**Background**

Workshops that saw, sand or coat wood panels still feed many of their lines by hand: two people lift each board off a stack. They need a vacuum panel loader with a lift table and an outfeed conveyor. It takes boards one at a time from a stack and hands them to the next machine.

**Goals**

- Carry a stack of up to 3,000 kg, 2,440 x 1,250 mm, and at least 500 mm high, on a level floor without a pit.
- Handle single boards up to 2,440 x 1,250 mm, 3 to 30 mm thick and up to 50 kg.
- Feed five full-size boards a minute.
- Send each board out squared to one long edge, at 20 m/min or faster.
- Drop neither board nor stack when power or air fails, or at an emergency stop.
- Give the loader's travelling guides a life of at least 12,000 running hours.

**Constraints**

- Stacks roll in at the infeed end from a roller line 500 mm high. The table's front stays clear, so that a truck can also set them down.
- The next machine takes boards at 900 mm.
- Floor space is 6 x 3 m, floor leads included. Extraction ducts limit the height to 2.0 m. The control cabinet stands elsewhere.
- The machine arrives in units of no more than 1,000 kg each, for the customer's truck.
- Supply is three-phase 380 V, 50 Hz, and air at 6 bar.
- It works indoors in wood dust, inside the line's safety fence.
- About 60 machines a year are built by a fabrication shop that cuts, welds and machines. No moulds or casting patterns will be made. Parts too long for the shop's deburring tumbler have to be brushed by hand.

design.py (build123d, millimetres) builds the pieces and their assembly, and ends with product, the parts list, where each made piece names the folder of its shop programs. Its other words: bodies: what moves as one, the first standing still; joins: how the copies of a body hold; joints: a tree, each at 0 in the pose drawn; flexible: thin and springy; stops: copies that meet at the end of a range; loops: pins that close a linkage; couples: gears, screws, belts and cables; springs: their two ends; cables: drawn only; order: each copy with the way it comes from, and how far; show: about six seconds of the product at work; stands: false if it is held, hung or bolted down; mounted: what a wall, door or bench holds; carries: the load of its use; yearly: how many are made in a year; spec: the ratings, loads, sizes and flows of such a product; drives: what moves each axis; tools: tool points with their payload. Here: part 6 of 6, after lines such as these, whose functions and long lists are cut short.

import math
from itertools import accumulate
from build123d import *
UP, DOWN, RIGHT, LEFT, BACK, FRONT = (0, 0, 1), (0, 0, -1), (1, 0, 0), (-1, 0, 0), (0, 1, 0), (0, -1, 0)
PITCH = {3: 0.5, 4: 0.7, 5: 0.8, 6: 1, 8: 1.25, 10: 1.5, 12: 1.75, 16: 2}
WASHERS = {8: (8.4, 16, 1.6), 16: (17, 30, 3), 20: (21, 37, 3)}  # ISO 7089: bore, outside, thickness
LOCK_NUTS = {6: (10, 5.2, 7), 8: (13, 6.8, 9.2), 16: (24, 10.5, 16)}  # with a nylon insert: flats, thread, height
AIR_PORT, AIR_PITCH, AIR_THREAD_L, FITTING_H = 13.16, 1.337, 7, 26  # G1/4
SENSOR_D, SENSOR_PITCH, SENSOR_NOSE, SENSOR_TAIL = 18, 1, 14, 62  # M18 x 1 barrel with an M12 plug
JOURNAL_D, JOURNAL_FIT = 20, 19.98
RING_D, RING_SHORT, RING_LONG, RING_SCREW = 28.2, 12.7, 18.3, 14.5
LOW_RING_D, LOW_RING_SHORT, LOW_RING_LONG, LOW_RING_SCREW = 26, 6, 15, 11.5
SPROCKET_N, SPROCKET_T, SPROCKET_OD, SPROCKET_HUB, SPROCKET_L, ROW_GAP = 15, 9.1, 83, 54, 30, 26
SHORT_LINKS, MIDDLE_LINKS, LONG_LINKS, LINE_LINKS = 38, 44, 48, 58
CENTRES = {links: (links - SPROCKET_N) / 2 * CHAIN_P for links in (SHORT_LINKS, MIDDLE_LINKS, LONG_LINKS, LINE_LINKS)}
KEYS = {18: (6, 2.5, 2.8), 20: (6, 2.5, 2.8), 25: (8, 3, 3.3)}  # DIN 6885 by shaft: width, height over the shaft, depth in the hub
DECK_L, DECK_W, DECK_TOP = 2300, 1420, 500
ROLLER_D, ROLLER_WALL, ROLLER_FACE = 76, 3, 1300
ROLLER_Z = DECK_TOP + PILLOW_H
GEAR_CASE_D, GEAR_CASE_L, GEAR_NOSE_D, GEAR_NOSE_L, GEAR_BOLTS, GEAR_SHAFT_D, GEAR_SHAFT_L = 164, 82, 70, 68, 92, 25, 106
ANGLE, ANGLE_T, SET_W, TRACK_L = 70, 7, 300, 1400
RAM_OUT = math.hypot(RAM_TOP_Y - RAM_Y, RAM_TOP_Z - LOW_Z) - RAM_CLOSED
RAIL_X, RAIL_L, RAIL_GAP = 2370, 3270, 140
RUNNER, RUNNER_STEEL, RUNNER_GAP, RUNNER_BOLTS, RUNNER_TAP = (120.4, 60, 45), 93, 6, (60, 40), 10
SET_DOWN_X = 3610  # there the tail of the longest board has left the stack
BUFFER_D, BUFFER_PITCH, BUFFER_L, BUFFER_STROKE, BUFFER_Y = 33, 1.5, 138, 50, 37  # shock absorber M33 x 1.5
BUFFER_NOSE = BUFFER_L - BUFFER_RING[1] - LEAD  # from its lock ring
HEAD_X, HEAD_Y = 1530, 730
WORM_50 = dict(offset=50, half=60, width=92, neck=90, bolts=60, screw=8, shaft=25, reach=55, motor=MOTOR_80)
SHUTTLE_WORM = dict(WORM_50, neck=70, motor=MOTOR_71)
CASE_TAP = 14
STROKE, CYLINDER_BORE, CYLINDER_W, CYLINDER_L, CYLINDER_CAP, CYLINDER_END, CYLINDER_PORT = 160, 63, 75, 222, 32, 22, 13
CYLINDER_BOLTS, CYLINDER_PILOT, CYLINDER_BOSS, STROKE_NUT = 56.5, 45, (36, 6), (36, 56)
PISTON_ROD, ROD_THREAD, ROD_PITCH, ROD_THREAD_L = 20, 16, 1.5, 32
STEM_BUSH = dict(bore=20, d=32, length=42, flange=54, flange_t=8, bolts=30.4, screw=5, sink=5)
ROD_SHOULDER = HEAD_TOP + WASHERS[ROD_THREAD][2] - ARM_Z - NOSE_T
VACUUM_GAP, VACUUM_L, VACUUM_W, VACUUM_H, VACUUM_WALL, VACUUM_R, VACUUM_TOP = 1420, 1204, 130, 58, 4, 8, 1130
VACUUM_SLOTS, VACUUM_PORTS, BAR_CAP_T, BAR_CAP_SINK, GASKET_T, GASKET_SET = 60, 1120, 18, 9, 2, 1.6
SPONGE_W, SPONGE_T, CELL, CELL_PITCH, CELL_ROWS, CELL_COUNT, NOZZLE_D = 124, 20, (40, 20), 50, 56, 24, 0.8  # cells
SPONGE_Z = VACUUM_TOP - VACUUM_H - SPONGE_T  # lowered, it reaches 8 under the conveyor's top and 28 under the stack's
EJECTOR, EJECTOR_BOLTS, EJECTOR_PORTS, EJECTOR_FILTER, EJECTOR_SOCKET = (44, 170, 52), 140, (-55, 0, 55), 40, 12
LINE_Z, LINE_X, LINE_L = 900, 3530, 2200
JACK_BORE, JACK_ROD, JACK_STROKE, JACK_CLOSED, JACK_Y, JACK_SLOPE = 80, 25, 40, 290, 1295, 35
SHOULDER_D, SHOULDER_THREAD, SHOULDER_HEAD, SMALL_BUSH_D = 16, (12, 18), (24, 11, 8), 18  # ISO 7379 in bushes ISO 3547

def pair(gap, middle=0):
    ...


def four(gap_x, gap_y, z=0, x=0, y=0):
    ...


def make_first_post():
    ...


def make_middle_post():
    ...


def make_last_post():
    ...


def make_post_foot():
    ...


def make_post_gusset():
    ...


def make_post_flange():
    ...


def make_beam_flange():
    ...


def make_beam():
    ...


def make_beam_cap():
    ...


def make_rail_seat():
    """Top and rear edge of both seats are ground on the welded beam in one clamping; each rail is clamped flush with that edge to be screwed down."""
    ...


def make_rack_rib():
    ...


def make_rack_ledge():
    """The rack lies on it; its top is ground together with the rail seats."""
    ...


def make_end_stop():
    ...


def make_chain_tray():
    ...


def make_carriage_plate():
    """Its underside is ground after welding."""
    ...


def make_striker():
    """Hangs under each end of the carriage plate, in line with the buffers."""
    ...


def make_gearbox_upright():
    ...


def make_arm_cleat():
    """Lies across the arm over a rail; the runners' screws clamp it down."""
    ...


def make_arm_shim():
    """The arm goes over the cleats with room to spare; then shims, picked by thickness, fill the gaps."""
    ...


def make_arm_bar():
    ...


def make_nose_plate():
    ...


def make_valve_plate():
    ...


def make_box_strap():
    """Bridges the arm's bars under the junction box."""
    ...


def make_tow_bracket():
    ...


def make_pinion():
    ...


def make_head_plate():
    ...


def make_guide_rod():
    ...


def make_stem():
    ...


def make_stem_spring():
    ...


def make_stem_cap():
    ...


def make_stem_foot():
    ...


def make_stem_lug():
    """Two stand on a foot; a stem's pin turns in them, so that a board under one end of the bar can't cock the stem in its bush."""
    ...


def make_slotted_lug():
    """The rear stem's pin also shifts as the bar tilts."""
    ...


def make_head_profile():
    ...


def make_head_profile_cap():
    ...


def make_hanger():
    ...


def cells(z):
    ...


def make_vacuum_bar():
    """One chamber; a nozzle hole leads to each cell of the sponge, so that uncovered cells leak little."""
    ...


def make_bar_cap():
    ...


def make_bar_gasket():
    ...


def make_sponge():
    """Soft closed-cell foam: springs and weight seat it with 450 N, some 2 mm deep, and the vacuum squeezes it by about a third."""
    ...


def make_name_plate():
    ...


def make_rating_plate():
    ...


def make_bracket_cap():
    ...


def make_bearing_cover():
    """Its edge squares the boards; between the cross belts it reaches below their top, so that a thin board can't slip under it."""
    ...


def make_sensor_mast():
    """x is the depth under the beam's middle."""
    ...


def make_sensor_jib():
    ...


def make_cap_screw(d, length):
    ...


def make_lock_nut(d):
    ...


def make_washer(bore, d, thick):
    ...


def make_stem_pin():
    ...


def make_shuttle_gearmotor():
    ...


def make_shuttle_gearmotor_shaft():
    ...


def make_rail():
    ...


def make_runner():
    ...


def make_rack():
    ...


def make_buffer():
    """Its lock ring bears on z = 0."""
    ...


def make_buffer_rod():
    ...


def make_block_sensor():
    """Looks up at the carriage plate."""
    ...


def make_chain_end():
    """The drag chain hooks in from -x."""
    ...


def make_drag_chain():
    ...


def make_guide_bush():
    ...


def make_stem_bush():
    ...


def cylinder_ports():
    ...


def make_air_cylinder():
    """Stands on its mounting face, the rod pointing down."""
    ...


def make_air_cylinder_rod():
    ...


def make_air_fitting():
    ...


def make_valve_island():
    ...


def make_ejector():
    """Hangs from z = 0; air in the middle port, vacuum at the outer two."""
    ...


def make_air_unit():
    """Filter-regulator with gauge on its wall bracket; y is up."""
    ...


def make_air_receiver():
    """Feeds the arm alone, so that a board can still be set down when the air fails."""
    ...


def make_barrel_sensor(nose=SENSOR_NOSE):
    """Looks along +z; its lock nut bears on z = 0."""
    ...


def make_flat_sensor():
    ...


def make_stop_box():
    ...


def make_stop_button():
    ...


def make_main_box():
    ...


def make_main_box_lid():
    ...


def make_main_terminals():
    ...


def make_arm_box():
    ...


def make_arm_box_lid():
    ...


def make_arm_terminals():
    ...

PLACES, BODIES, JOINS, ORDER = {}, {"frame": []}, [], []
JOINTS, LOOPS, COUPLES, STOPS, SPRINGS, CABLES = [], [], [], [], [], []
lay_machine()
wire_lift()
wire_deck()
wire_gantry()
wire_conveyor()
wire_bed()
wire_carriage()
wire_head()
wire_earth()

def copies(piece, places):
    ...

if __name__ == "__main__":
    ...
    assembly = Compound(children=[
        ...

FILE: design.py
        *copies(make_bracket_cap(), PLACES["Bracket cap"]),  # Bracket cap
        *copies(make_bearing_cover(), PLACES["Bearing cover"]),  # Bearing cover
        *copies(make_sensor_mast(), PLACES["Sensor mast"]),  # Sensor mast
        *copies(make_sensor_jib(), PLACES["Sensor jib"]),  # Sensor jib
        *copies(make_flat_sensor(), PLACES["Flat sensor"]),  # Flat sensor
        *copies(make_cap_screw(3, 6), PLACES["Screw M3x6"]),  # Screw M3x6
        *copies(make_rating_plate(), PLACES["Rating plate"]),  # Rating plate
        *copies(make_stop_box(), PLACES["Stop box"]),  # Stop box
        *copies(make_stop_button(), PLACES["Stop button"]),  # Stop button
        *copies(make_cap_screw(5, 10), PLACES["Screw M5x10"]),  # Screw M5x10
        *copies(make_post_foot(), PLACES["Post foot"]),  # Post foot
        *copies(make_first_post(), PLACES["First post"]),  # First post
        *copies(make_post_gusset(), PLACES["Post gusset"]),  # Post gusset
        *copies(make_post_flange(), PLACES["Post flange"]),  # Post flange
        *copies(make_middle_post(), PLACES["Middle post"]),  # Middle post
        *copies(make_last_post(), PLACES["Last post"]),  # Last post
        *copies(make_beam(), PLACES["Beam"]),  # Beam
        *copies(make_beam_flange(), PLACES["Beam flange"]),  # Beam flange
        *copies(make_beam_cap(), PLACES["Beam cap"]),  # Beam cap
        *copies(make_rack_rib(), PLACES["Rack rib"]),  # Rack rib
        *copies(make_rack_ledge(), PLACES["Rack ledge"]),  # Rack ledge
        *copies(make_end_stop(), PLACES["End stop"]),  # End stop
        *copies(make_rail_seat(), PLACES["Rail seat"]),  # Rail seat
        *copies(make_chain_tray(), PLACES["Chain tray"]),  # Chain tray
        *copies(make_cap_screw(12, 25), PLACES["Screw M12x25"]),  # Screw M12x25
        *copies(make_rack(), PLACES["Rack"]),  # Rack
        *copies(make_cap_screw(6, 25), PLACES["Screw M6x25"]),  # Screw M6x25
        *copies(make_rail(), PLACES["Rail"]),  # Rail
        *copies(make_cap_screw(8, 25), PLACES["Screw M8x25"]),  # Screw M8x25
        *copies(make_runner(), PLACES["Runner"]),  # Runner
        *copies(make_block_sensor(), PLACES["Proximity switch"]),  # Proximity switch
        *copies(make_cap_screw(5, 12), PLACES["Screw M5x12"]),  # Screw M5x12
        *copies(make_buffer(), PLACES["Buffer"]),  # Buffer
        *copies(make_buffer_rod(), PLACES["Buffer rod"]),  # Buffer rod
        *copies(make_barrel_sensor(), PLACES["Stack sensor"]),  # Stack sensor
        *copies(make_air_receiver(), PLACES["Air receiver"]),  # Air receiver
        *copies(make_air_unit(), PLACES["Air unit"]),  # Air unit
        *copies(make_main_box(), PLACES["Main box"]),  # Main box
        *copies(make_main_terminals(), PLACES["Main terminals"]),  # Main terminals
        *copies(make_main_box_lid(), PLACES["Main box lid"]),  # Main box lid

        *copies(make_carriage_plate(), PLACES["Carriage plate"]),  # Carriage plate
        *copies(make_gearbox_upright(), PLACES["Gearbox upright"]),  # Gearbox upright
        *copies(make_striker(), PLACES["Striker"]),  # Striker
        *copies(make_arm_cleat(), PLACES["Arm cleat"]),  # Arm cleat
        *copies(make_washer(*WASHERS[8]), PLACES["Washer M8"]),  # Washer M8
        *copies(make_cap_screw(8, 75), PLACES["Screw M8x75"]),  # Screw M8x75
        *copies(make_arm_bar(), PLACES["Arm bar"]),  # Arm bar
        *copies(make_nose_plate(), PLACES["Nose plate"]),  # Nose plate
        *copies(make_valve_plate(), PLACES["Valve plate"]),  # Valve plate
        *copies(make_guide_bush(), PLACES["Guide bush"]),  # Guide bush
        *copies(make_cap_screw(6, 16), PLACES["Screw M6x16"]),  # Screw M6x16
        *copies(make_air_cylinder(), PLACES["Air cylinder"]),  # Air cylinder
        *copies(make_air_cylinder_rod(), PLACES["Air cylinder rod"]),  # Air cylinder rod
        *copies(make_air_fitting(), PLACES["Throttle check"]),  # Throttle check
        *copies(make_valve_island(), PLACES["Valve island"]),  # Valve island
        *copies(make_cap_screw(5, 20), PLACES["Screw M5x20"]),  # Screw M5x20
        *copies(make_arm_shim(), PLACES["Arm shim"]),  # Arm shim
        *copies(make_cap_screw(16, 40), PLACES["Screw M16x40"]),  # Screw M16x40
        *copies(make_shuttle_gearmotor(), PLACES["Shuttle gearmotor"]),  # Shuttle gearmotor
        *copies(make_shuttle_gearmotor_shaft(), PLACES["Shuttle gearmotor shaft"]),  # Shuttle gearmotor shaft
        *copies(make_pinion(), PLACES["Pinion"]),  # Pinion
        *copies(make_box_strap(), PLACES["Box strap"]),  # Box strap
        *copies(make_cap_screw(5, 16), PLACES["Screw M5x16"]),  # Screw M5x16
        *copies(make_arm_box(), PLACES["Arm box"]),  # Arm box
        *copies(make_arm_terminals(), PLACES["Arm terminals"]),  # Arm terminals
        *copies(make_arm_box_lid(), PLACES["Arm box lid"]),  # Arm box lid
        *copies(make_tow_bracket(), PLACES["Tow bracket"]),  # Tow bracket
        *copies(make_drag_chain(), PLACES["Drag chain"]),  # Drag chain
        *copies(make_chain_end(), PLACES["Drag chain end"]),  # Drag chain end
        *copies(make_lock_nut(6), PLACES["Lock nut M6"]),  # Lock nut M6
        *copies(make_head_plate(), PLACES["Head plate"]),  # Head plate
        *copies(make_guide_rod(), PLACES["Guide rod"]),  # Guide rod
        *copies(make_head_profile(), PLACES["Head profile"]),  # Head profile
        *copies(make_head_profile_cap(), PLACES["Head profile cap"]),  # Head profile cap
        *copies(make_name_plate(), PLACES["Name plate"]),  # Name plate
        *copies(make_hanger(), PLACES["Hanger"]),  # Hanger
        *copies(make_stem_bush(), PLACES["Stem bush"]),  # Stem bush
        *copies(make_ejector(), PLACES["Ejector"]),  # Ejector
        *copies(make_washer(*WASHERS[ROD_THREAD]), PLACES["Rod washer"]),  # Rod washer
        *copies(make_lock_nut(ROD_THREAD), PLACES["Rod nut"]),  # Rod nut
        *copies(make_vacuum_bar(), PLACES["Vacuum bar"]),  # Vacuum bar
        *copies(make_bar_gasket(), PLACES["Bar gasket"]),  # Bar gasket
        *copies(make_bar_cap(), PLACES["Bar cap"]),  # Bar cap
        *copies(make_cap_screw(8, 25), PLACES["Bright screw M8x25"]),  # Bright screw M8x25
        *copies(make_cap_screw(4, 25), PLACES["Bright screw M4x25"]),  # Bright screw M4x25
        *copies(make_air_fitting(), PLACES["Air fitting"]),  # Air fitting
        *copies(make_sponge(), PLACES["Sponge"]),  # Sponge
        *copies(make_stem_foot(), PLACES["Stem foot"]),  # Stem foot
        *copies(make_stem_lug(), PLACES["Stem lug"]),  # Stem lug
        *copies(make_stem(), PLACES["Stem"]),  # Stem
        *copies(make_stem_pin(), PLACES["Stem pin"]),  # Stem pin
        *copies(make_washer(*WASHERS[STEM_BUSH["bore"]]), PLACES["Stem washer"]),  # Stem washer
        *copies(make_stem_spring(), PLACES["Stem spring"]),  # Stem spring
        *copies(make_slotted_lug(), PLACES["Slotted lug"]),  # Slotted lug
        *copies(make_stem_cap(), PLACES["Stem cap"]),  # Stem cap
    ])

GREY, WHITE, YELLOW, GREEN = "#b4c0c8 paint", "#e8edf5 paint", "#e6cf2e paint", "#a2e05a paint"
MOTOR_GREY, ANODISED, BLUE = "#6e7c88 paint", "anodised aluminium", "#1f2f96 paint"
S235, S355, DC01, C45, ROD_STEEL = "mild steel S235", "structural steel S355", "steel DC01", "steel C45", "hardened shaft steel"
AL6063, AL6061, AL5052 = "aluminium 6063-T6", "aluminium 6061-T6", "aluminium 5052-H32"


def made(material, finish, *pieces):
    return {piece: {"folder": piece.lower().replace(" ", "_"), "material": material, "finish": finish} for piece in pieces}


def bought(name, material, finish, grams, threads=()):
    return {"bought": name, "material": material, "finish": finish, "grams": grams, "threads": list(threads)}


def thread(d, mouths, depth, way=UP, pitch=None, male=False):
    return [{"male": male, "d": d, "pitch": pitch or PITCH[d], "from": list(mouth), "to": list(Vector(mouth) - Vector(way) * depth)} for mouth in mouths]


def stud(d, length, pitch=None, z=0):
    return thread(d, [(0, 0, z)], length, pitch=pitch, male=True)


def hub_thread(bore):
    return thread(6, [(SPROCKET_HUB / 2, 0, ROW_GAP / 2)], (SPROCKET_HUB - bore) / 2 - KEYS[bore][2], RIGHT)


def roller_chain(links):
    return bought(f"roller chain 10B-1, simplex, {links} pitches", "steel", "blackened steel", 15 * links)


def vacuum_flow(x):
    """From a cell of the sponge, through its nozzle and the bar, to a hose."""
    along, across, z = cells(VACUUM_TOP - VACUUM_H - SPONGE_T / 2)[0]
    return {"of": "air", "bar": 0.6, "in": [x - across, HEAD_Y + along, z], "out": [x, HEAD_Y - VACUUM_PORTS / 2, VACUUM_TOP + FITTING_H / 2], "bore": 1}


def floated(rise):
    return {joint["name"]: rise for joint in JOINTS if "float" in joint["name"]}


def every(piece):
    return [f"{piece}-{k + 1}" for k in range(len(PLACES[piece]))]


PILLOW = "housed ball bearing UCP204, bore 20, locked by a set screw"
LOW_PILLOW = "housed ball bearing KP004, low die-cast pillow block, bore 20, locked by a set screw, 9.4 kN"
FLANGE_BEARING = "housed ball bearing in a round pressed-steel flange PF204, bore 20, locked by a set screw"
IDLER = "flanged flat-belt idler pulley 90 x 38 on two sealed ball bearings, bore 10"
RAM = "hydraulic cylinder 63 x 410, rod 40, single-acting, eye ends for 30 mm pins, with hose-burst valve, 210 bar"
POWER_PACK = (
    "hydraulic power pack 1.5 kW 380 V, 4.5 l/min, 165 bar, 8 l tank, check, relief and 24 V lowering valves, "
    "three-way gear flow divider with a phasing relief, a make-up valve and a throttled return bypass in each section"
)
DECK_DRIVE = "in-line helical gear motor with brake, 0.75 kW, 380 V, 30:1, 47 rpm, 130 N m"
SHUTTLE_DRIVE = "worm gear motor size 50 with brake and encoder, two-pole, 0.75 kW, 380 V, 15:1, 187 rpm, 33 N m, service factor 1.7"
GUIDE = f"profile rail and carriage 30, long, {RAIL_L} long, 47.3 kN"
SHOCK_ABSORBER = "self-compensating hydraulic shock absorber M33 x 1.5, stroke 50, 330 J, with lock ring"
LINE_DRIVE = "worm gear motor size 50, 0.75 kW, 380 V, 10:1, 140 rpm, 42 N m"
AIR_CYLINDER = "air cylinder 63 x 160 with tail rod, stroke nut, adjustable end cushions of 6.5 J and two reed switches, 1680 N at 6 bar"
BED_CYLINDER = "air cylinder 80 x 40 with eye ends for 16 mm pins, two throttle fittings and two reed switches on one plug, 3010 N at 6 bar"
VALVE_ISLAND = "pneumatic valve island: a 5/3 exhaust-centre solenoid valve on a double pilot check valve, and two plain outlets, 24 V DC 5 W"
VACUUM_UNIT = (
    "compact multi-stage vacuum ejector, 340 l/min for at most 200 l/min of air, with normally open suction valve, normally closed blow-off valve, "
    "vacuum non-return valve, vacuum switch, filter and silencer, 24 V DC 3 W"
)
STOP_STATION = "emergency stop button in a 68 mm box with gland, 2 NC, 24 V 3 A"
MAIN_UNIT = "terminal box 540 x 220 x 110, IP65, with glands, terminal row, earth stud and two multipole sockets, 500 V 16 A"
ARM_UNIT = "terminal box 200 x 80 x 95, IP65, with glands and terminal row, 24 V 4 A"

product = {
    "name": "Vacuum panel loader with roller lift table",
    "yearly": 60,
    "pieces": {
        **made(S235, GREY, "Base rail", "Track", "Switch track", "Base pad", "Ram pad", "Deck pad", "Pack plate", "Thrust bar", "Service chock"),
        **made(S235, GREY, "Track tie", "Track lip", "Arm sleeve", "Arm spacer", "Wheel spacer", "Arm tie", "Pivot block", "Foot block"),
        **made(S355, GREY, "Inner arm", "Outer arm"),
        **made("alloy steel 42CrMo4", "bright steel", "Scissor shaft", "Wheel shaft", "Ram pin", "Foot pin"),
        **made(C45, "bright steel", "Idle stub", "Drive stub", "Pinned stub", "Line shaft"),
        **made(C45, GREY, "Track wheel"),
        **made(S235, GREY, "Deck side", "Deck side cap", "Deck end", "Deck cross tube", "Deck sensor tube", "Deck plate", "Deck motor plate", "Guard post"),
        **made(S235, GREY, "Deck nut bar", "Chain pan", "Hood pan"),
        **made(S235, "zinc steel", "Deck roller tube"),
        **made(S355, "zinc steel", "Deck roller plug"),
        **made(S235, GREY, "Long roller tube", "Short roller tube", "Roller pulley", "Short roller hub"),
        **made(S355, GREY, "Line roller plug"),
        **made(S235, MOTOR_GREY, "Bed rail", "Bed tie", "Bed lug", "Slotted bed lug", "Motor saddle", "Tie rod"),
        **made(S355, "dark grey paint", "Rocker tube", "Rocker stub", "Rocker crank", "Rocker lever"),
        **made(S235, GREY, "Lane tube", "Lane stand", "Tail stand", "Bearing stand", "Cylinder bracket", "Cylinder lug", "Beam cleat"),
        **made(DC01, YELLOW, "Chain guard", "Motor hood", "Guard end"),
        **made(S235, WHITE, "First post", "Middle post", "Last post", "Post foot", "Post gusset", "Post flange"),
        **made(S235, WHITE, "Beam", "Beam flange", "Beam cap", "Rail seat", "Rack rib", "Rack ledge", "End stop", "Chain tray"),
        **made(S235, GREY, "Drive plate", "Line guard post"),
        **made(DC01, GREY, "Line guard", "Line guard end"),
        **made(S235, WHITE, "Carriage plate", "Striker", "Gearbox upright", "Arm cleat", "Arm bar", "Nose plate", "Valve plate", "Box strap", "Tow bracket"),
        **made(C45, "blackened steel", "Pinion", "Belt wheel hub"),
        **made(DC01, "zinc steel", "Arm shim"),
        **made("spring steel", "bright steel", "Stem spring"),
        **made(ROD_STEEL, "chrome", "Guide rod", "Stem"),
        **made("free-cutting steel 11SMnPb30", "zinc steel", "Stem cap"),
        **made(S235, WHITE, "Head plate", "Head profile cap", "Hanger", "Stem foot", "Stem lug", "Slotted lug", "Sensor holder", "Infeed holder"),
        **made(AL6063, ANODISED, "Head profile", "Vacuum bar", "Conveyor beam", "Cross member", "Bearer", "Bearing cover"),
        **made(AL6061, BLUE, "Bar cap"),
        **made(AL6061, "aluminium", "Belt wheel", "Spool"),
        **made(AL5052, ANODISED, "Name plate", "Rating plate"),
        **made("rubber NBR", "black rubber", "Bar gasket"),
        **made("rubber NBR", "#70757c plastic", "Long lagging", "Short lagging"),
        **made("foam", "black rubber", "Sponge"),
        **made(S235, GREEN, "Conveyor beam cap", "Button plate"),
        **made(S235, WHITE, "Cross plate", "Cross neck", "Neck plate", "Bearer plate", "Leg", "Leg head", "Leg plate", "Leg cheek", "Leg shoe", "Leg foot"),
        **made(S235, WHITE, "Cover bracket", "Bracket cap", "Sensor mast", "Sensor jib", "Rocker bracket", "Infeed shelf"),
        **{piece: {"bought": piece.replace("Screw", "ISO4762"), "finish": "blackened steel"} for piece in PLACES if piece.startswith("Screw")},
        **{piece: {"bought": piece.replace("Bright screw", "ISO4762"), "finish": "zinc steel"} for piece in PLACES if piece.startswith("Bright screw")},
        **{piece: {"bought": piece.replace("Set screw", "ISO4026")} for piece in PLACES if piece.startswith("Set screw")},
        "Countersunk screw": {"bought": "ISO10642 M8x25"},
        "Rod nut": bought("nylon-insert lock nut M16 x 1.5, low, DIN 985", "steel", "zinc steel", 34, thread(ROD_THREAD, [(0, 0, LOCK_NUTS[ROD_THREAD][2])], LOCK_NUTS[ROD_THREAD][2], pitch=ROD_PITCH)),
        "Rod washer": {"bought": "ISO7089 M16"},
        "Stem washer": {"bought": "ISO7089 M20"},
        "Washer M8": {"bought": "ISO7089 M8"},
        "Lock nut M6": {"bought": "ISO7040 M6"},
        "Lock nut M8": {"bought": "ISO7040 M8"},
        "Shoulder screw": bought("shoulder screw ISO 7379, shoulder 16 x 16, thread M12, class 12.9", "steel, hardened", "blackened steel", 75, stud(*SHOULDER_THREAD)),
        "Earth lug": bought("bare crimp ring terminal M8, 4-6 mm2, DIN 46234", "copper, tinned", "tin", 2.2),
        "Flange bolt M10x25": bought("serrated hex flange bolt M10 x 25, class 8.8, DIN 6921", "steel", "blackened steel", 30, stud(10, 25)),
        "Flange bolt M10x30": bought("serrated hex flange bolt M10 x 30, class 8.8, DIN 6921", "steel", "blackened steel", 33, stud(10, 30)),
        "Flange bolt M10x35": bought("serrated hex flange bolt M10 x 35, class 8.8, DIN 6921", "steel", "zinc steel", 36, stud(10, 35)),
        "Flange bolt M8x16": bought("serrated hex flange bolt M8 x 16, class 8.8, DIN 6921", "steel", "zinc steel", 15, stud(8, 16)),
        "Flange bolt M8x25": bought("serrated hex flange bolt M8 x 25, class 8.8, DIN 6921", "steel", "zinc steel", 18, stud(8, 25)),
        "Flange nut": bought("serrated hex flange nut M10, DIN 6923", "steel", "zinc steel", 12, thread(10, [(0, 0, 10)], 10)),
        "Slot nut": bought("T-slot nut for profile, slot 8, M8, slide-in, steel", "mild steel", "zinc steel", 12.6, thread(8, [(0, 0, 1.2)], 7.6)),
        "Key": bought("parallel key DIN6885 A 6 x 6 x 28, steel C45", C45, "bright steel", 7.6),
        "Circlip": {**bought("shaft circlip DIN 471 30 x 1.5, groove 28.6 x 1.6", "spring steel", "blackened steel", 3.2), "flexible": True},
        "Shim ring": bought("shim ring DIN 988 30 x 42 x 1.5", "steel", "bright steel", 8),
        "Short bush": bought("PTFE-lined plain bush ISO 3547, bore 30, 20 long", "steel strip with bronze and PTFE lining", "tin-plated steel", 30),
        "Foot bush": bought("PTFE-lined plain bush ISO 3547, bore 30, 30 long", "steel strip with bronze and PTFE lining", "tin-plated steel", 46),
        "Long bush": bought("PTFE-lined plain bush ISO 3547, bore 30, 50 long", "steel strip with bronze and PTFE lining", "tin-plated steel", 76),
        "Small bush": bought("PTFE-lined plain bush ISO 3547, bore 16, 15 long", "steel strip with bronze and PTFE lining", "tin-plated steel", 6),
        "Flange housing": bought(FLANGE_BEARING, "steel", "zinc steel", 260),
        "Flange ring": bought(FLANGE_BEARING, "bearing steel 100Cr6", "blackened steel", 72, thread(6, [(0, RING_D / 2, RING_SCREW)], 4.1, BACK)),
        "Tail sleeve": bought(IDLER, "bearing steel 100Cr6", "bright steel", 70),
        "Tail wheel": bought(IDLER, "PA6", "#c4c8cc plastic", 300),
        "Pillow block": bought(PILLOW, "cast iron", "#2f5a50 paint", 588),
        "Pillow ring": bought(PILLOW, "bearing steel 100Cr6", "bright steel", 72, thread(6, [(0, RING_D / 2, RING_SCREW)], 4.1, BACK)),
        "Low pillow block": bought(LOW_PILLOW, "zinc alloy", "#2f5a50 paint", 195),
        "Low pillow ring": bought(LOW_PILLOW, "bearing steel 100Cr6", "bright steel", 35, thread(5, [(0, LOW_RING_D / 2, LOW_RING_SCREW)], 3, BACK)),
        "Twin sprocket": bought("sprocket for two 10B-1 chains, 15 teeth, bore 20, keyway 6", C45, "steel", 800, hub_thread(JOURNAL_D)),
        "Motor sprocket": bought("sprocket 10B-1, 15 teeth, bore 25, keyway 8", C45, "steel", 560, hub_thread(GEAR_SHAFT_D)),
        "Shaft sprocket": bought("sprocket 10B-1, 15 teeth, bore 20, pin hole 6", C45, "steel", 590),
        "Spring pin": bought("heavy spring pin ISO 8752, 6 across, 50 long", "spring steel", "blackened steel", 7),
        "Stem pin": bought("centre-grooved pin ISO 8742, 6 across, 30 long", "steel", "bright steel", 6.6),
        **{f"Chain {links}": roller_chain(links) for links in CENTRES},
        "Motor chain": roller_chain(SHORT_LINKS),
        "Round belt": bought("round drive belt 6 mm, welded endless, 500 long", "polyurethane rubber (TPU), 85 Shore A", "#1f9e96 plastic", 17),
        "Spool belt": bought("round drive belt 6 mm, welded endless, 555 long", "polyurethane rubber (TPU), 85 Shore A", "#1f9e96 plastic", 19),
        "Cross belt": bought("flat conveyor belt 30 x 3, fabric-backed, welded endless, 3790 long", "polyurethane rubber (TPU), 85 Shore A", "#b9bec2 plastic", 400),
        "Ram barrel": bought(RAM, "steel", "#b5391f paint", 6600),
        "Ram rod": bought(RAM, "steel, hard chromed", "chrome", 6700),
        "Power pack": bought(POWER_PACK, "steel", MOTOR_GREY, 39000),
        "Deck gearmotor": bought(DECK_DRIVE, "cast iron", MOTOR_GREY, 19000, thread(8, four(GEAR_BOLTS, GEAR_BOLTS), CASE_TAP)),
        "Deck gearmotor shaft": bought(DECK_DRIVE, C45, "steel", 850),
        "Shuttle gearmotor": bought(SHUTTLE_DRIVE, "aluminium", "#c3cad3 paint", 12700, thread(8, four(SHUTTLE_WORM["bolts"], SHUTTLE_WORM["bolts"]), CASE_TAP)),
        "Shuttle gearmotor shaft": bought(SHUTTLE_DRIVE, C45, "steel", 700),
        "Line gearmotor": bought(LINE_DRIVE, "aluminium", "#aeb8c2 paint", 13000, thread(8, four(WORM_50["bolts"], WORM_50["bolts"]), CASE_TAP)),
        "Line gearmotor shaft": bought(LINE_DRIVE, C45, "steel", 700),
        "Rail": bought(GUIDE, "bearing steel", "ground steel", 14600),
        "Runner": bought(GUIDE, "bearing steel", "ground steel", 1160, thread(8, four(*RUNNER_BOLTS, RUNNER[2]), RUNNER_TAP)),
        "Rack": bought("gear rack module 2, 20 x 20 x 2865, hardened, drilled", C45, "blackened steel", 8200),
        "Buffer": bought(SHOCK_ABSORBER, "steel", "blackened steel", 540, stud(BUFFER_D, BUFFER_NOSE, BUFFER_PITCH, BUFFER_NOSE)),
        "Buffer rod": bought(SHOCK_ABSORBER, "steel, hard chromed", "chrome", 100),
        "Drag chain": bought("drag chain 22 x 88 inside, radius 75, 1900 long", "PA6", "black plastic", 180),
        "Drag chain end": bought("end bracket for drag chain 22 x 88", "PA6", "black plastic", 30),
        "Guide bush": bought("linear ball bush 30 x 45 x 123, long, flanged, 2490 N", "bearing steel", "ground steel", 680),
        "Stem bush": bought("oil-free plain guide bush in a flanged housing, 20 x 32 x 42", "steel with a bronze lining", "nickel", 230),
        "Air cylinder": bought(AIR_CYLINDER, "aluminium", ANODISED, 1600, thread(8, four(CYLINDER_BOLTS, CYLINDER_BOLTS), CASE_TAP + 2, DOWN) + thread(AIR_PORT, cylinder_ports(), 10, BACK, AIR_PITCH)),
        "Air cylinder rod": bought(AIR_CYLINDER, "chromed steel C45", "chrome", 1500, stud(ROD_THREAD, ROD_THREAD_L, ROD_PITCH, ROD_SHOULDER)),
        "Bed cylinder": bought(BED_CYLINDER, "aluminium", ANODISED, 2400),
        "Bed cylinder rod": bought(BED_CYLINDER, "chromed steel C45", "chrome", 1500),
        "Bed valve": bought("pneumatic 5/2 double solenoid valve G1/4 on a sub-base, with fittings, silencers and M12 plug, 24 V DC 3 W", "aluminium", "aluminium", 380),
        "Throttle check": bought("one-way exhaust throttle, G1/4, 10 mm tube, 10 bar", "brass", "nickel", 50, stud(AIR_PORT, AIR_THREAD_L, AIR_PITCH)),
        "Air fitting": bought("straight push-in vacuum fitting G1/4 for 10 mm tube", "brass", "nickel", 40, stud(AIR_PORT, AIR_THREAD_L, AIR_PITCH)),
        "Valve island": bought(VALVE_ISLAND, "aluminium", "dark grey plastic", 1200),
        "Ejector": bought(VACUUM_UNIT, "aluminium", "aluminium", 900, thread(5, [(0, y, 0) for y in pair(EJECTOR_BOLTS)], CASE_TAP)),
        "Air unit": bought("air filter-regulator G1/2 with lockable shut-off valve, gauge, branch, 24 V pressure switch and bracket, 10 bar", "aluminium", "grey paint", 1100),
        "Air receiver": bought("upright air receiver 50 l, 11 bar, with non-return valve, safety valve, lockable vent valve, drain and fittings for 12 mm tube", "steel", MOTOR_GREY, 20000),
        "Light sensor": bought("photoelectric sensor M18, background suppression, range set up to 0.8 m, 24 V, with lock nut and M12 plug", "brass", "nickel", 70, stud(SENSOR_D, SENSOR_NOSE, SENSOR_PITCH, SENSOR_NOSE)),
        "Stack sensor": bought("laser distance sensor M18, range set up to 2 m, 24 V, with lock nut and M12 plug", "brass", "nickel", 70, stud(SENSOR_D, SENSOR_NOSE, SENSOR_PITCH, SENSOR_NOSE)),
        "Proximity switch": bought("inductive proximity sensor, block 40 x 20 x 53, 8 mm, flush, normally closed, 24 V, with Y plug", "PBT-GF30", "black plastic", 70),
        "Lift switch": bought("inductive proximity sensor M18, 8 mm, flush, 24 V, with lock nut and M12 Y plug", "brass", "nickel", 70, stud(SENSOR_D, ANGLE_T, SENSOR_PITCH, ANGLE_T)),
        "Flat sensor": bought("flat photoelectric sensor, background suppression, range set up to 100 mm, 24 V", "ABS", "#2a55b0 plastic", 15),
        "Infeed sensor": bought("photoelectric sensor, block 60 x 44 x 20, background suppression, range set up to 2 m, 24 V, with M12 plug", "ABS", "white plastic", 60),
        "Stop box": bought(STOP_STATION, "ABS", "yellow plastic", 111),
        "Stop button": bought(STOP_STATION, "PA6", "red plastic", 28),
        "Main box": bought(MAIN_UNIT, "steel", WHITE, 5200),
        "Main box lid": bought(MAIN_UNIT, "steel", WHITE, 1800),
        "Main terminals": bought(MAIN_UNIT, "PA6", "grey plastic", 1050),
        "Arm box": bought(ARM_UNIT, "steel", WHITE, 1150),
        "Arm box lid": bought(ARM_UNIT, "steel", WHITE, 250),
        "Arm terminals": bought(ARM_UNIT, "PA6", "grey plastic", 270),
    },
    "bodies": BODIES,
    # Set screws, and all screws on the carriage and the head, go in with medium threadlocker; it is not listed as a join
    "joins": JOINS,
    "joints": JOINTS,
    "loops": LOOPS,
    "couples": COUPLES,
    "stops": STOPS,
    "springs": SPRINGS,
    "drives": [
        # 3 x 3117 mm2 at 165 bar, 175 bar at the relief valve; the rated stack takes 148 bar at the bottom. The deck rises its 700 mm in 50 s.
        # The empty deck sinks on 6 bar or more. After each stack the lowering valve stays open until all three rams have bottomed, which levels them.
        {"joint": "lift", "by": ["Ram barrel-1", "Ram rod-1"], "rated": 154300, "peak": 163600, "speed": 8, "brake": True},
        {"joint": "deck drive", "by": ["Deck gearmotor-1", "Deck gearmotor shaft-1"], "rated": 130, "peak": 260, "speed": 280, "brake": True},
        # 33 N m at the pinion's radius of 80 mm; at 1.56 m/s and 1.4 m/s2, which takes 400 N, it feeds nearly eight boards a minute.
        # The encoder sets the ramps. Wired to the inverter, a slow-down switch cuts the speed to 0.8 m/s, and an end switch brakes it.
        # If all of these fail, a buffer takes the 290 J of the loaded shuttle and its drive.
        {"joint": "shuttle", "by": ["Shuttle gearmotor-1", "Shuttle gearmotor shaft-1"], "rated": 412, "peak": 630, "speed": 1560, "brake": True},
        # 2803 mm2 at 6 bar, 7 bar at most; its brake is the island's double pilot check valve, which shuts when the 5/3 valve centres
        {"joint": "head", "by": ["Air cylinder-1", "Air cylinder rod-1"], "rated": 1680, "peak": 1960, "speed": 300, "brake": True},
        # 140 rpm on wheels of 90 mm: the cross belts run at 40 m/min, and creep for the last 160 mm
        {"joint": "line drive", "by": ["Line gearmotor-1", "Line gearmotor shaft-1"], "rated": 42, "peak": 80, "speed": 840},
        # 140 rpm on rollers of 58 mm: 25 m/min
        {"joint": "roller drive", "by": ["Line gearmotor-2", "Line gearmotor shaft-2"], "rated": 42, "peak": 80, "speed": 840},
        # 5027 mm2 at 6 bar, 7 bar at most; through levers of 100 and cranks of 60 it lifts 5000 N, of which the bed weighs 1500
        {"joint": "bed lift", "by": ["Bed cylinder-1", "Bed cylinder rod-1"], "rated": 3010, "peak": 3510, "speed": 80},
    ],
    "tools": [
        {"on": "Head plate-1", "at": [HEAD_X, HEAD_Y, SPONGE_Z], "payload_kg": 50},
        # On a level floor a stack of 570 mm fits under the pick height: 1280 kg of fibreboard, 2400 kg of cement board. A taller one needs a pit.
        {"on": "Deck plate-2", "at": [DECK_L / 2, DECK_W / 2, ROLLER_Z + ROLLER_D / 2], "payload_kg": 3000},
    ],
    # The cabinet (isolator, 16 A fuses, a breaker for each motor, contactors, three inverters, PLC, safety relay, 24 V supply with a buffer of 5 A for 10 s) plugs into the main box.
    # It stands apart at the loading side, with a stop button of its own
    # Rails: 3 x 380 V 50 Hz, 16 A, from the mains; 24 V DC, 5 A, from the cabinet's supply; air, 6 bar, through the air unit.
    # Pump motor 1.5 kW, 3.6 A: contactor and overload relay, 4 x 1.5 mm2. Lowering valve 24 V, 0.8 A: PLC output, 3 x 0.75 mm2.
    # Deck motor 0.75 kW, 2 A: reversing soft starter, 4 x 1.5 mm2. Its brake, 0.2 A: contactor and rectifier, 3 x 1.5 mm2.
    # Shuttle motor 0.75 kW, 1.9 A, and its brake: inverter 1 with braking resistor and brake relay, 7 x 1 mm2 through the drag chain.
    # Shuttle encoder: the PLC's counter input, 4 x 2 x 0.25 mm2, screened, through the drag chain.
    # Cross-belt motor and roller motor, 0.75 kW and 2 A each: inverters 2 and 3, 4 x 1.5 mm2, screened.
    # The bed's 5/2 valve (2 outputs) and its cylinder's 2 reed switches: PLC, 4 x 0.34 mm2 each. Without 24 V the valve stays as it is.
    # 5/3 valve (2 outputs), ejectors (4 outputs), 2 reed, 2 vacuum and 2 float switches: leads to the arm box, then 18 x 0.34 mm2 through the drag chain.
    # 2 lift limits, air pressure, 3 deck sensors, stack top, infeed and 3 conveyor sensors: PLC inputs, 3 x 0.34 mm2 each.
    # Switch for the infeed height: one more PLC input, through the lower limit's lead, which has 4 x 0.34 mm2.
    # With no stack on the deck, the pump runs on for about a second after it, and stops with the rollers' top at 500 mm.
    # Slow-down and end switch at each end of the beam: inputs of inverter 1 and of the PLC, 4 x 0.34 mm2 a pair.
    # The pump's contactor holds only while both float switches see their stem caps, so a stack that the stack sensor misses stops at the bars.
    # While the head is away from the table, the pump runs for one board's step at most.
    # At a power cut the shuttle stops, and the 24 V buffer lets the head set down. Without 24 V the ejectors go on sucking.
    # Under 5 bar the shuttle stops and the head sets down, while the receiver feeds head and ejectors and the non-return valves keep the vacuum.
    # Stop buttons: two channels to the safety relay, 4 x 0.5 mm2 each. It cuts all motors, the lowering valve and the coils of the 5/3 valve,
    # which locks the head where it is; the vacuum stays on.
    # The machine works inside the line's fence, whose door switch lies in the same two channels
    # Earth: 6 mm2 to lift base, deck, gantry and conveyor. Each motor's cable has an earth core; the shuttle motor's also earths the carriage.
    "cables": CABLES,
    "order": ORDER,
    "show": [
        {"move": {"lift": -RAM_OUT}, "seconds": 0.6},
        {"move": {"deck drive": 280, "shuttle": DECK_L / 2 - HEAD_X}, "seconds": 0.7},
        {"move": {"lift": 200}, "seconds": 1.2},
        {"move": {"head": -STROKE}, "seconds": 0.5},
        {"move": {"head": 0}, "seconds": 0.5},
        {"move": {"shuttle": SET_DOWN_X - HEAD_X, "bed lift": JACK_STROKE}, "seconds": 2},
        {"move": {"head": LINE_Z - SPONGE_Z}, "seconds": 0.5},
        {"move": {"head": -STROKE, **floated(LINE_Z - SPONGE_Z + STROKE)}, "seconds": 0.2},
        {"move": {"head": 0, "bed lift": 0, **floated(0)}, "seconds": 0.5},
        {"move": {"line drive": 600}, "seconds": 0.75},
        {"move": {"bed lift": JACK_STROKE}, "seconds": 0.5},
        {"move": {"roller drive": 1440, "shuttle": 0, "lift": 0}, "seconds": 2},
    ],
    "carries": [
        {"on": every("Deck roller tube"), "newtons": 29400},
        {"on": every("Vacuum bar"), "newtons": 490},
        {"on": every("Long roller tube"), "newtons": 2900},
        {"on": every("Lane tube"), "newtons": 2900},
    ],
    "stands": False,
    "mounted": every("Base rail") + every("Post foot") + every("Leg foot") + every("Air receiver"),
    "spec": {
        "grams": 1660000,
        "volts": 380,
        "watts": 4650,
        "flows": [vacuum_flow(x) for x in pair(VACUUM_GAP, HEAD_X)],
    },
}
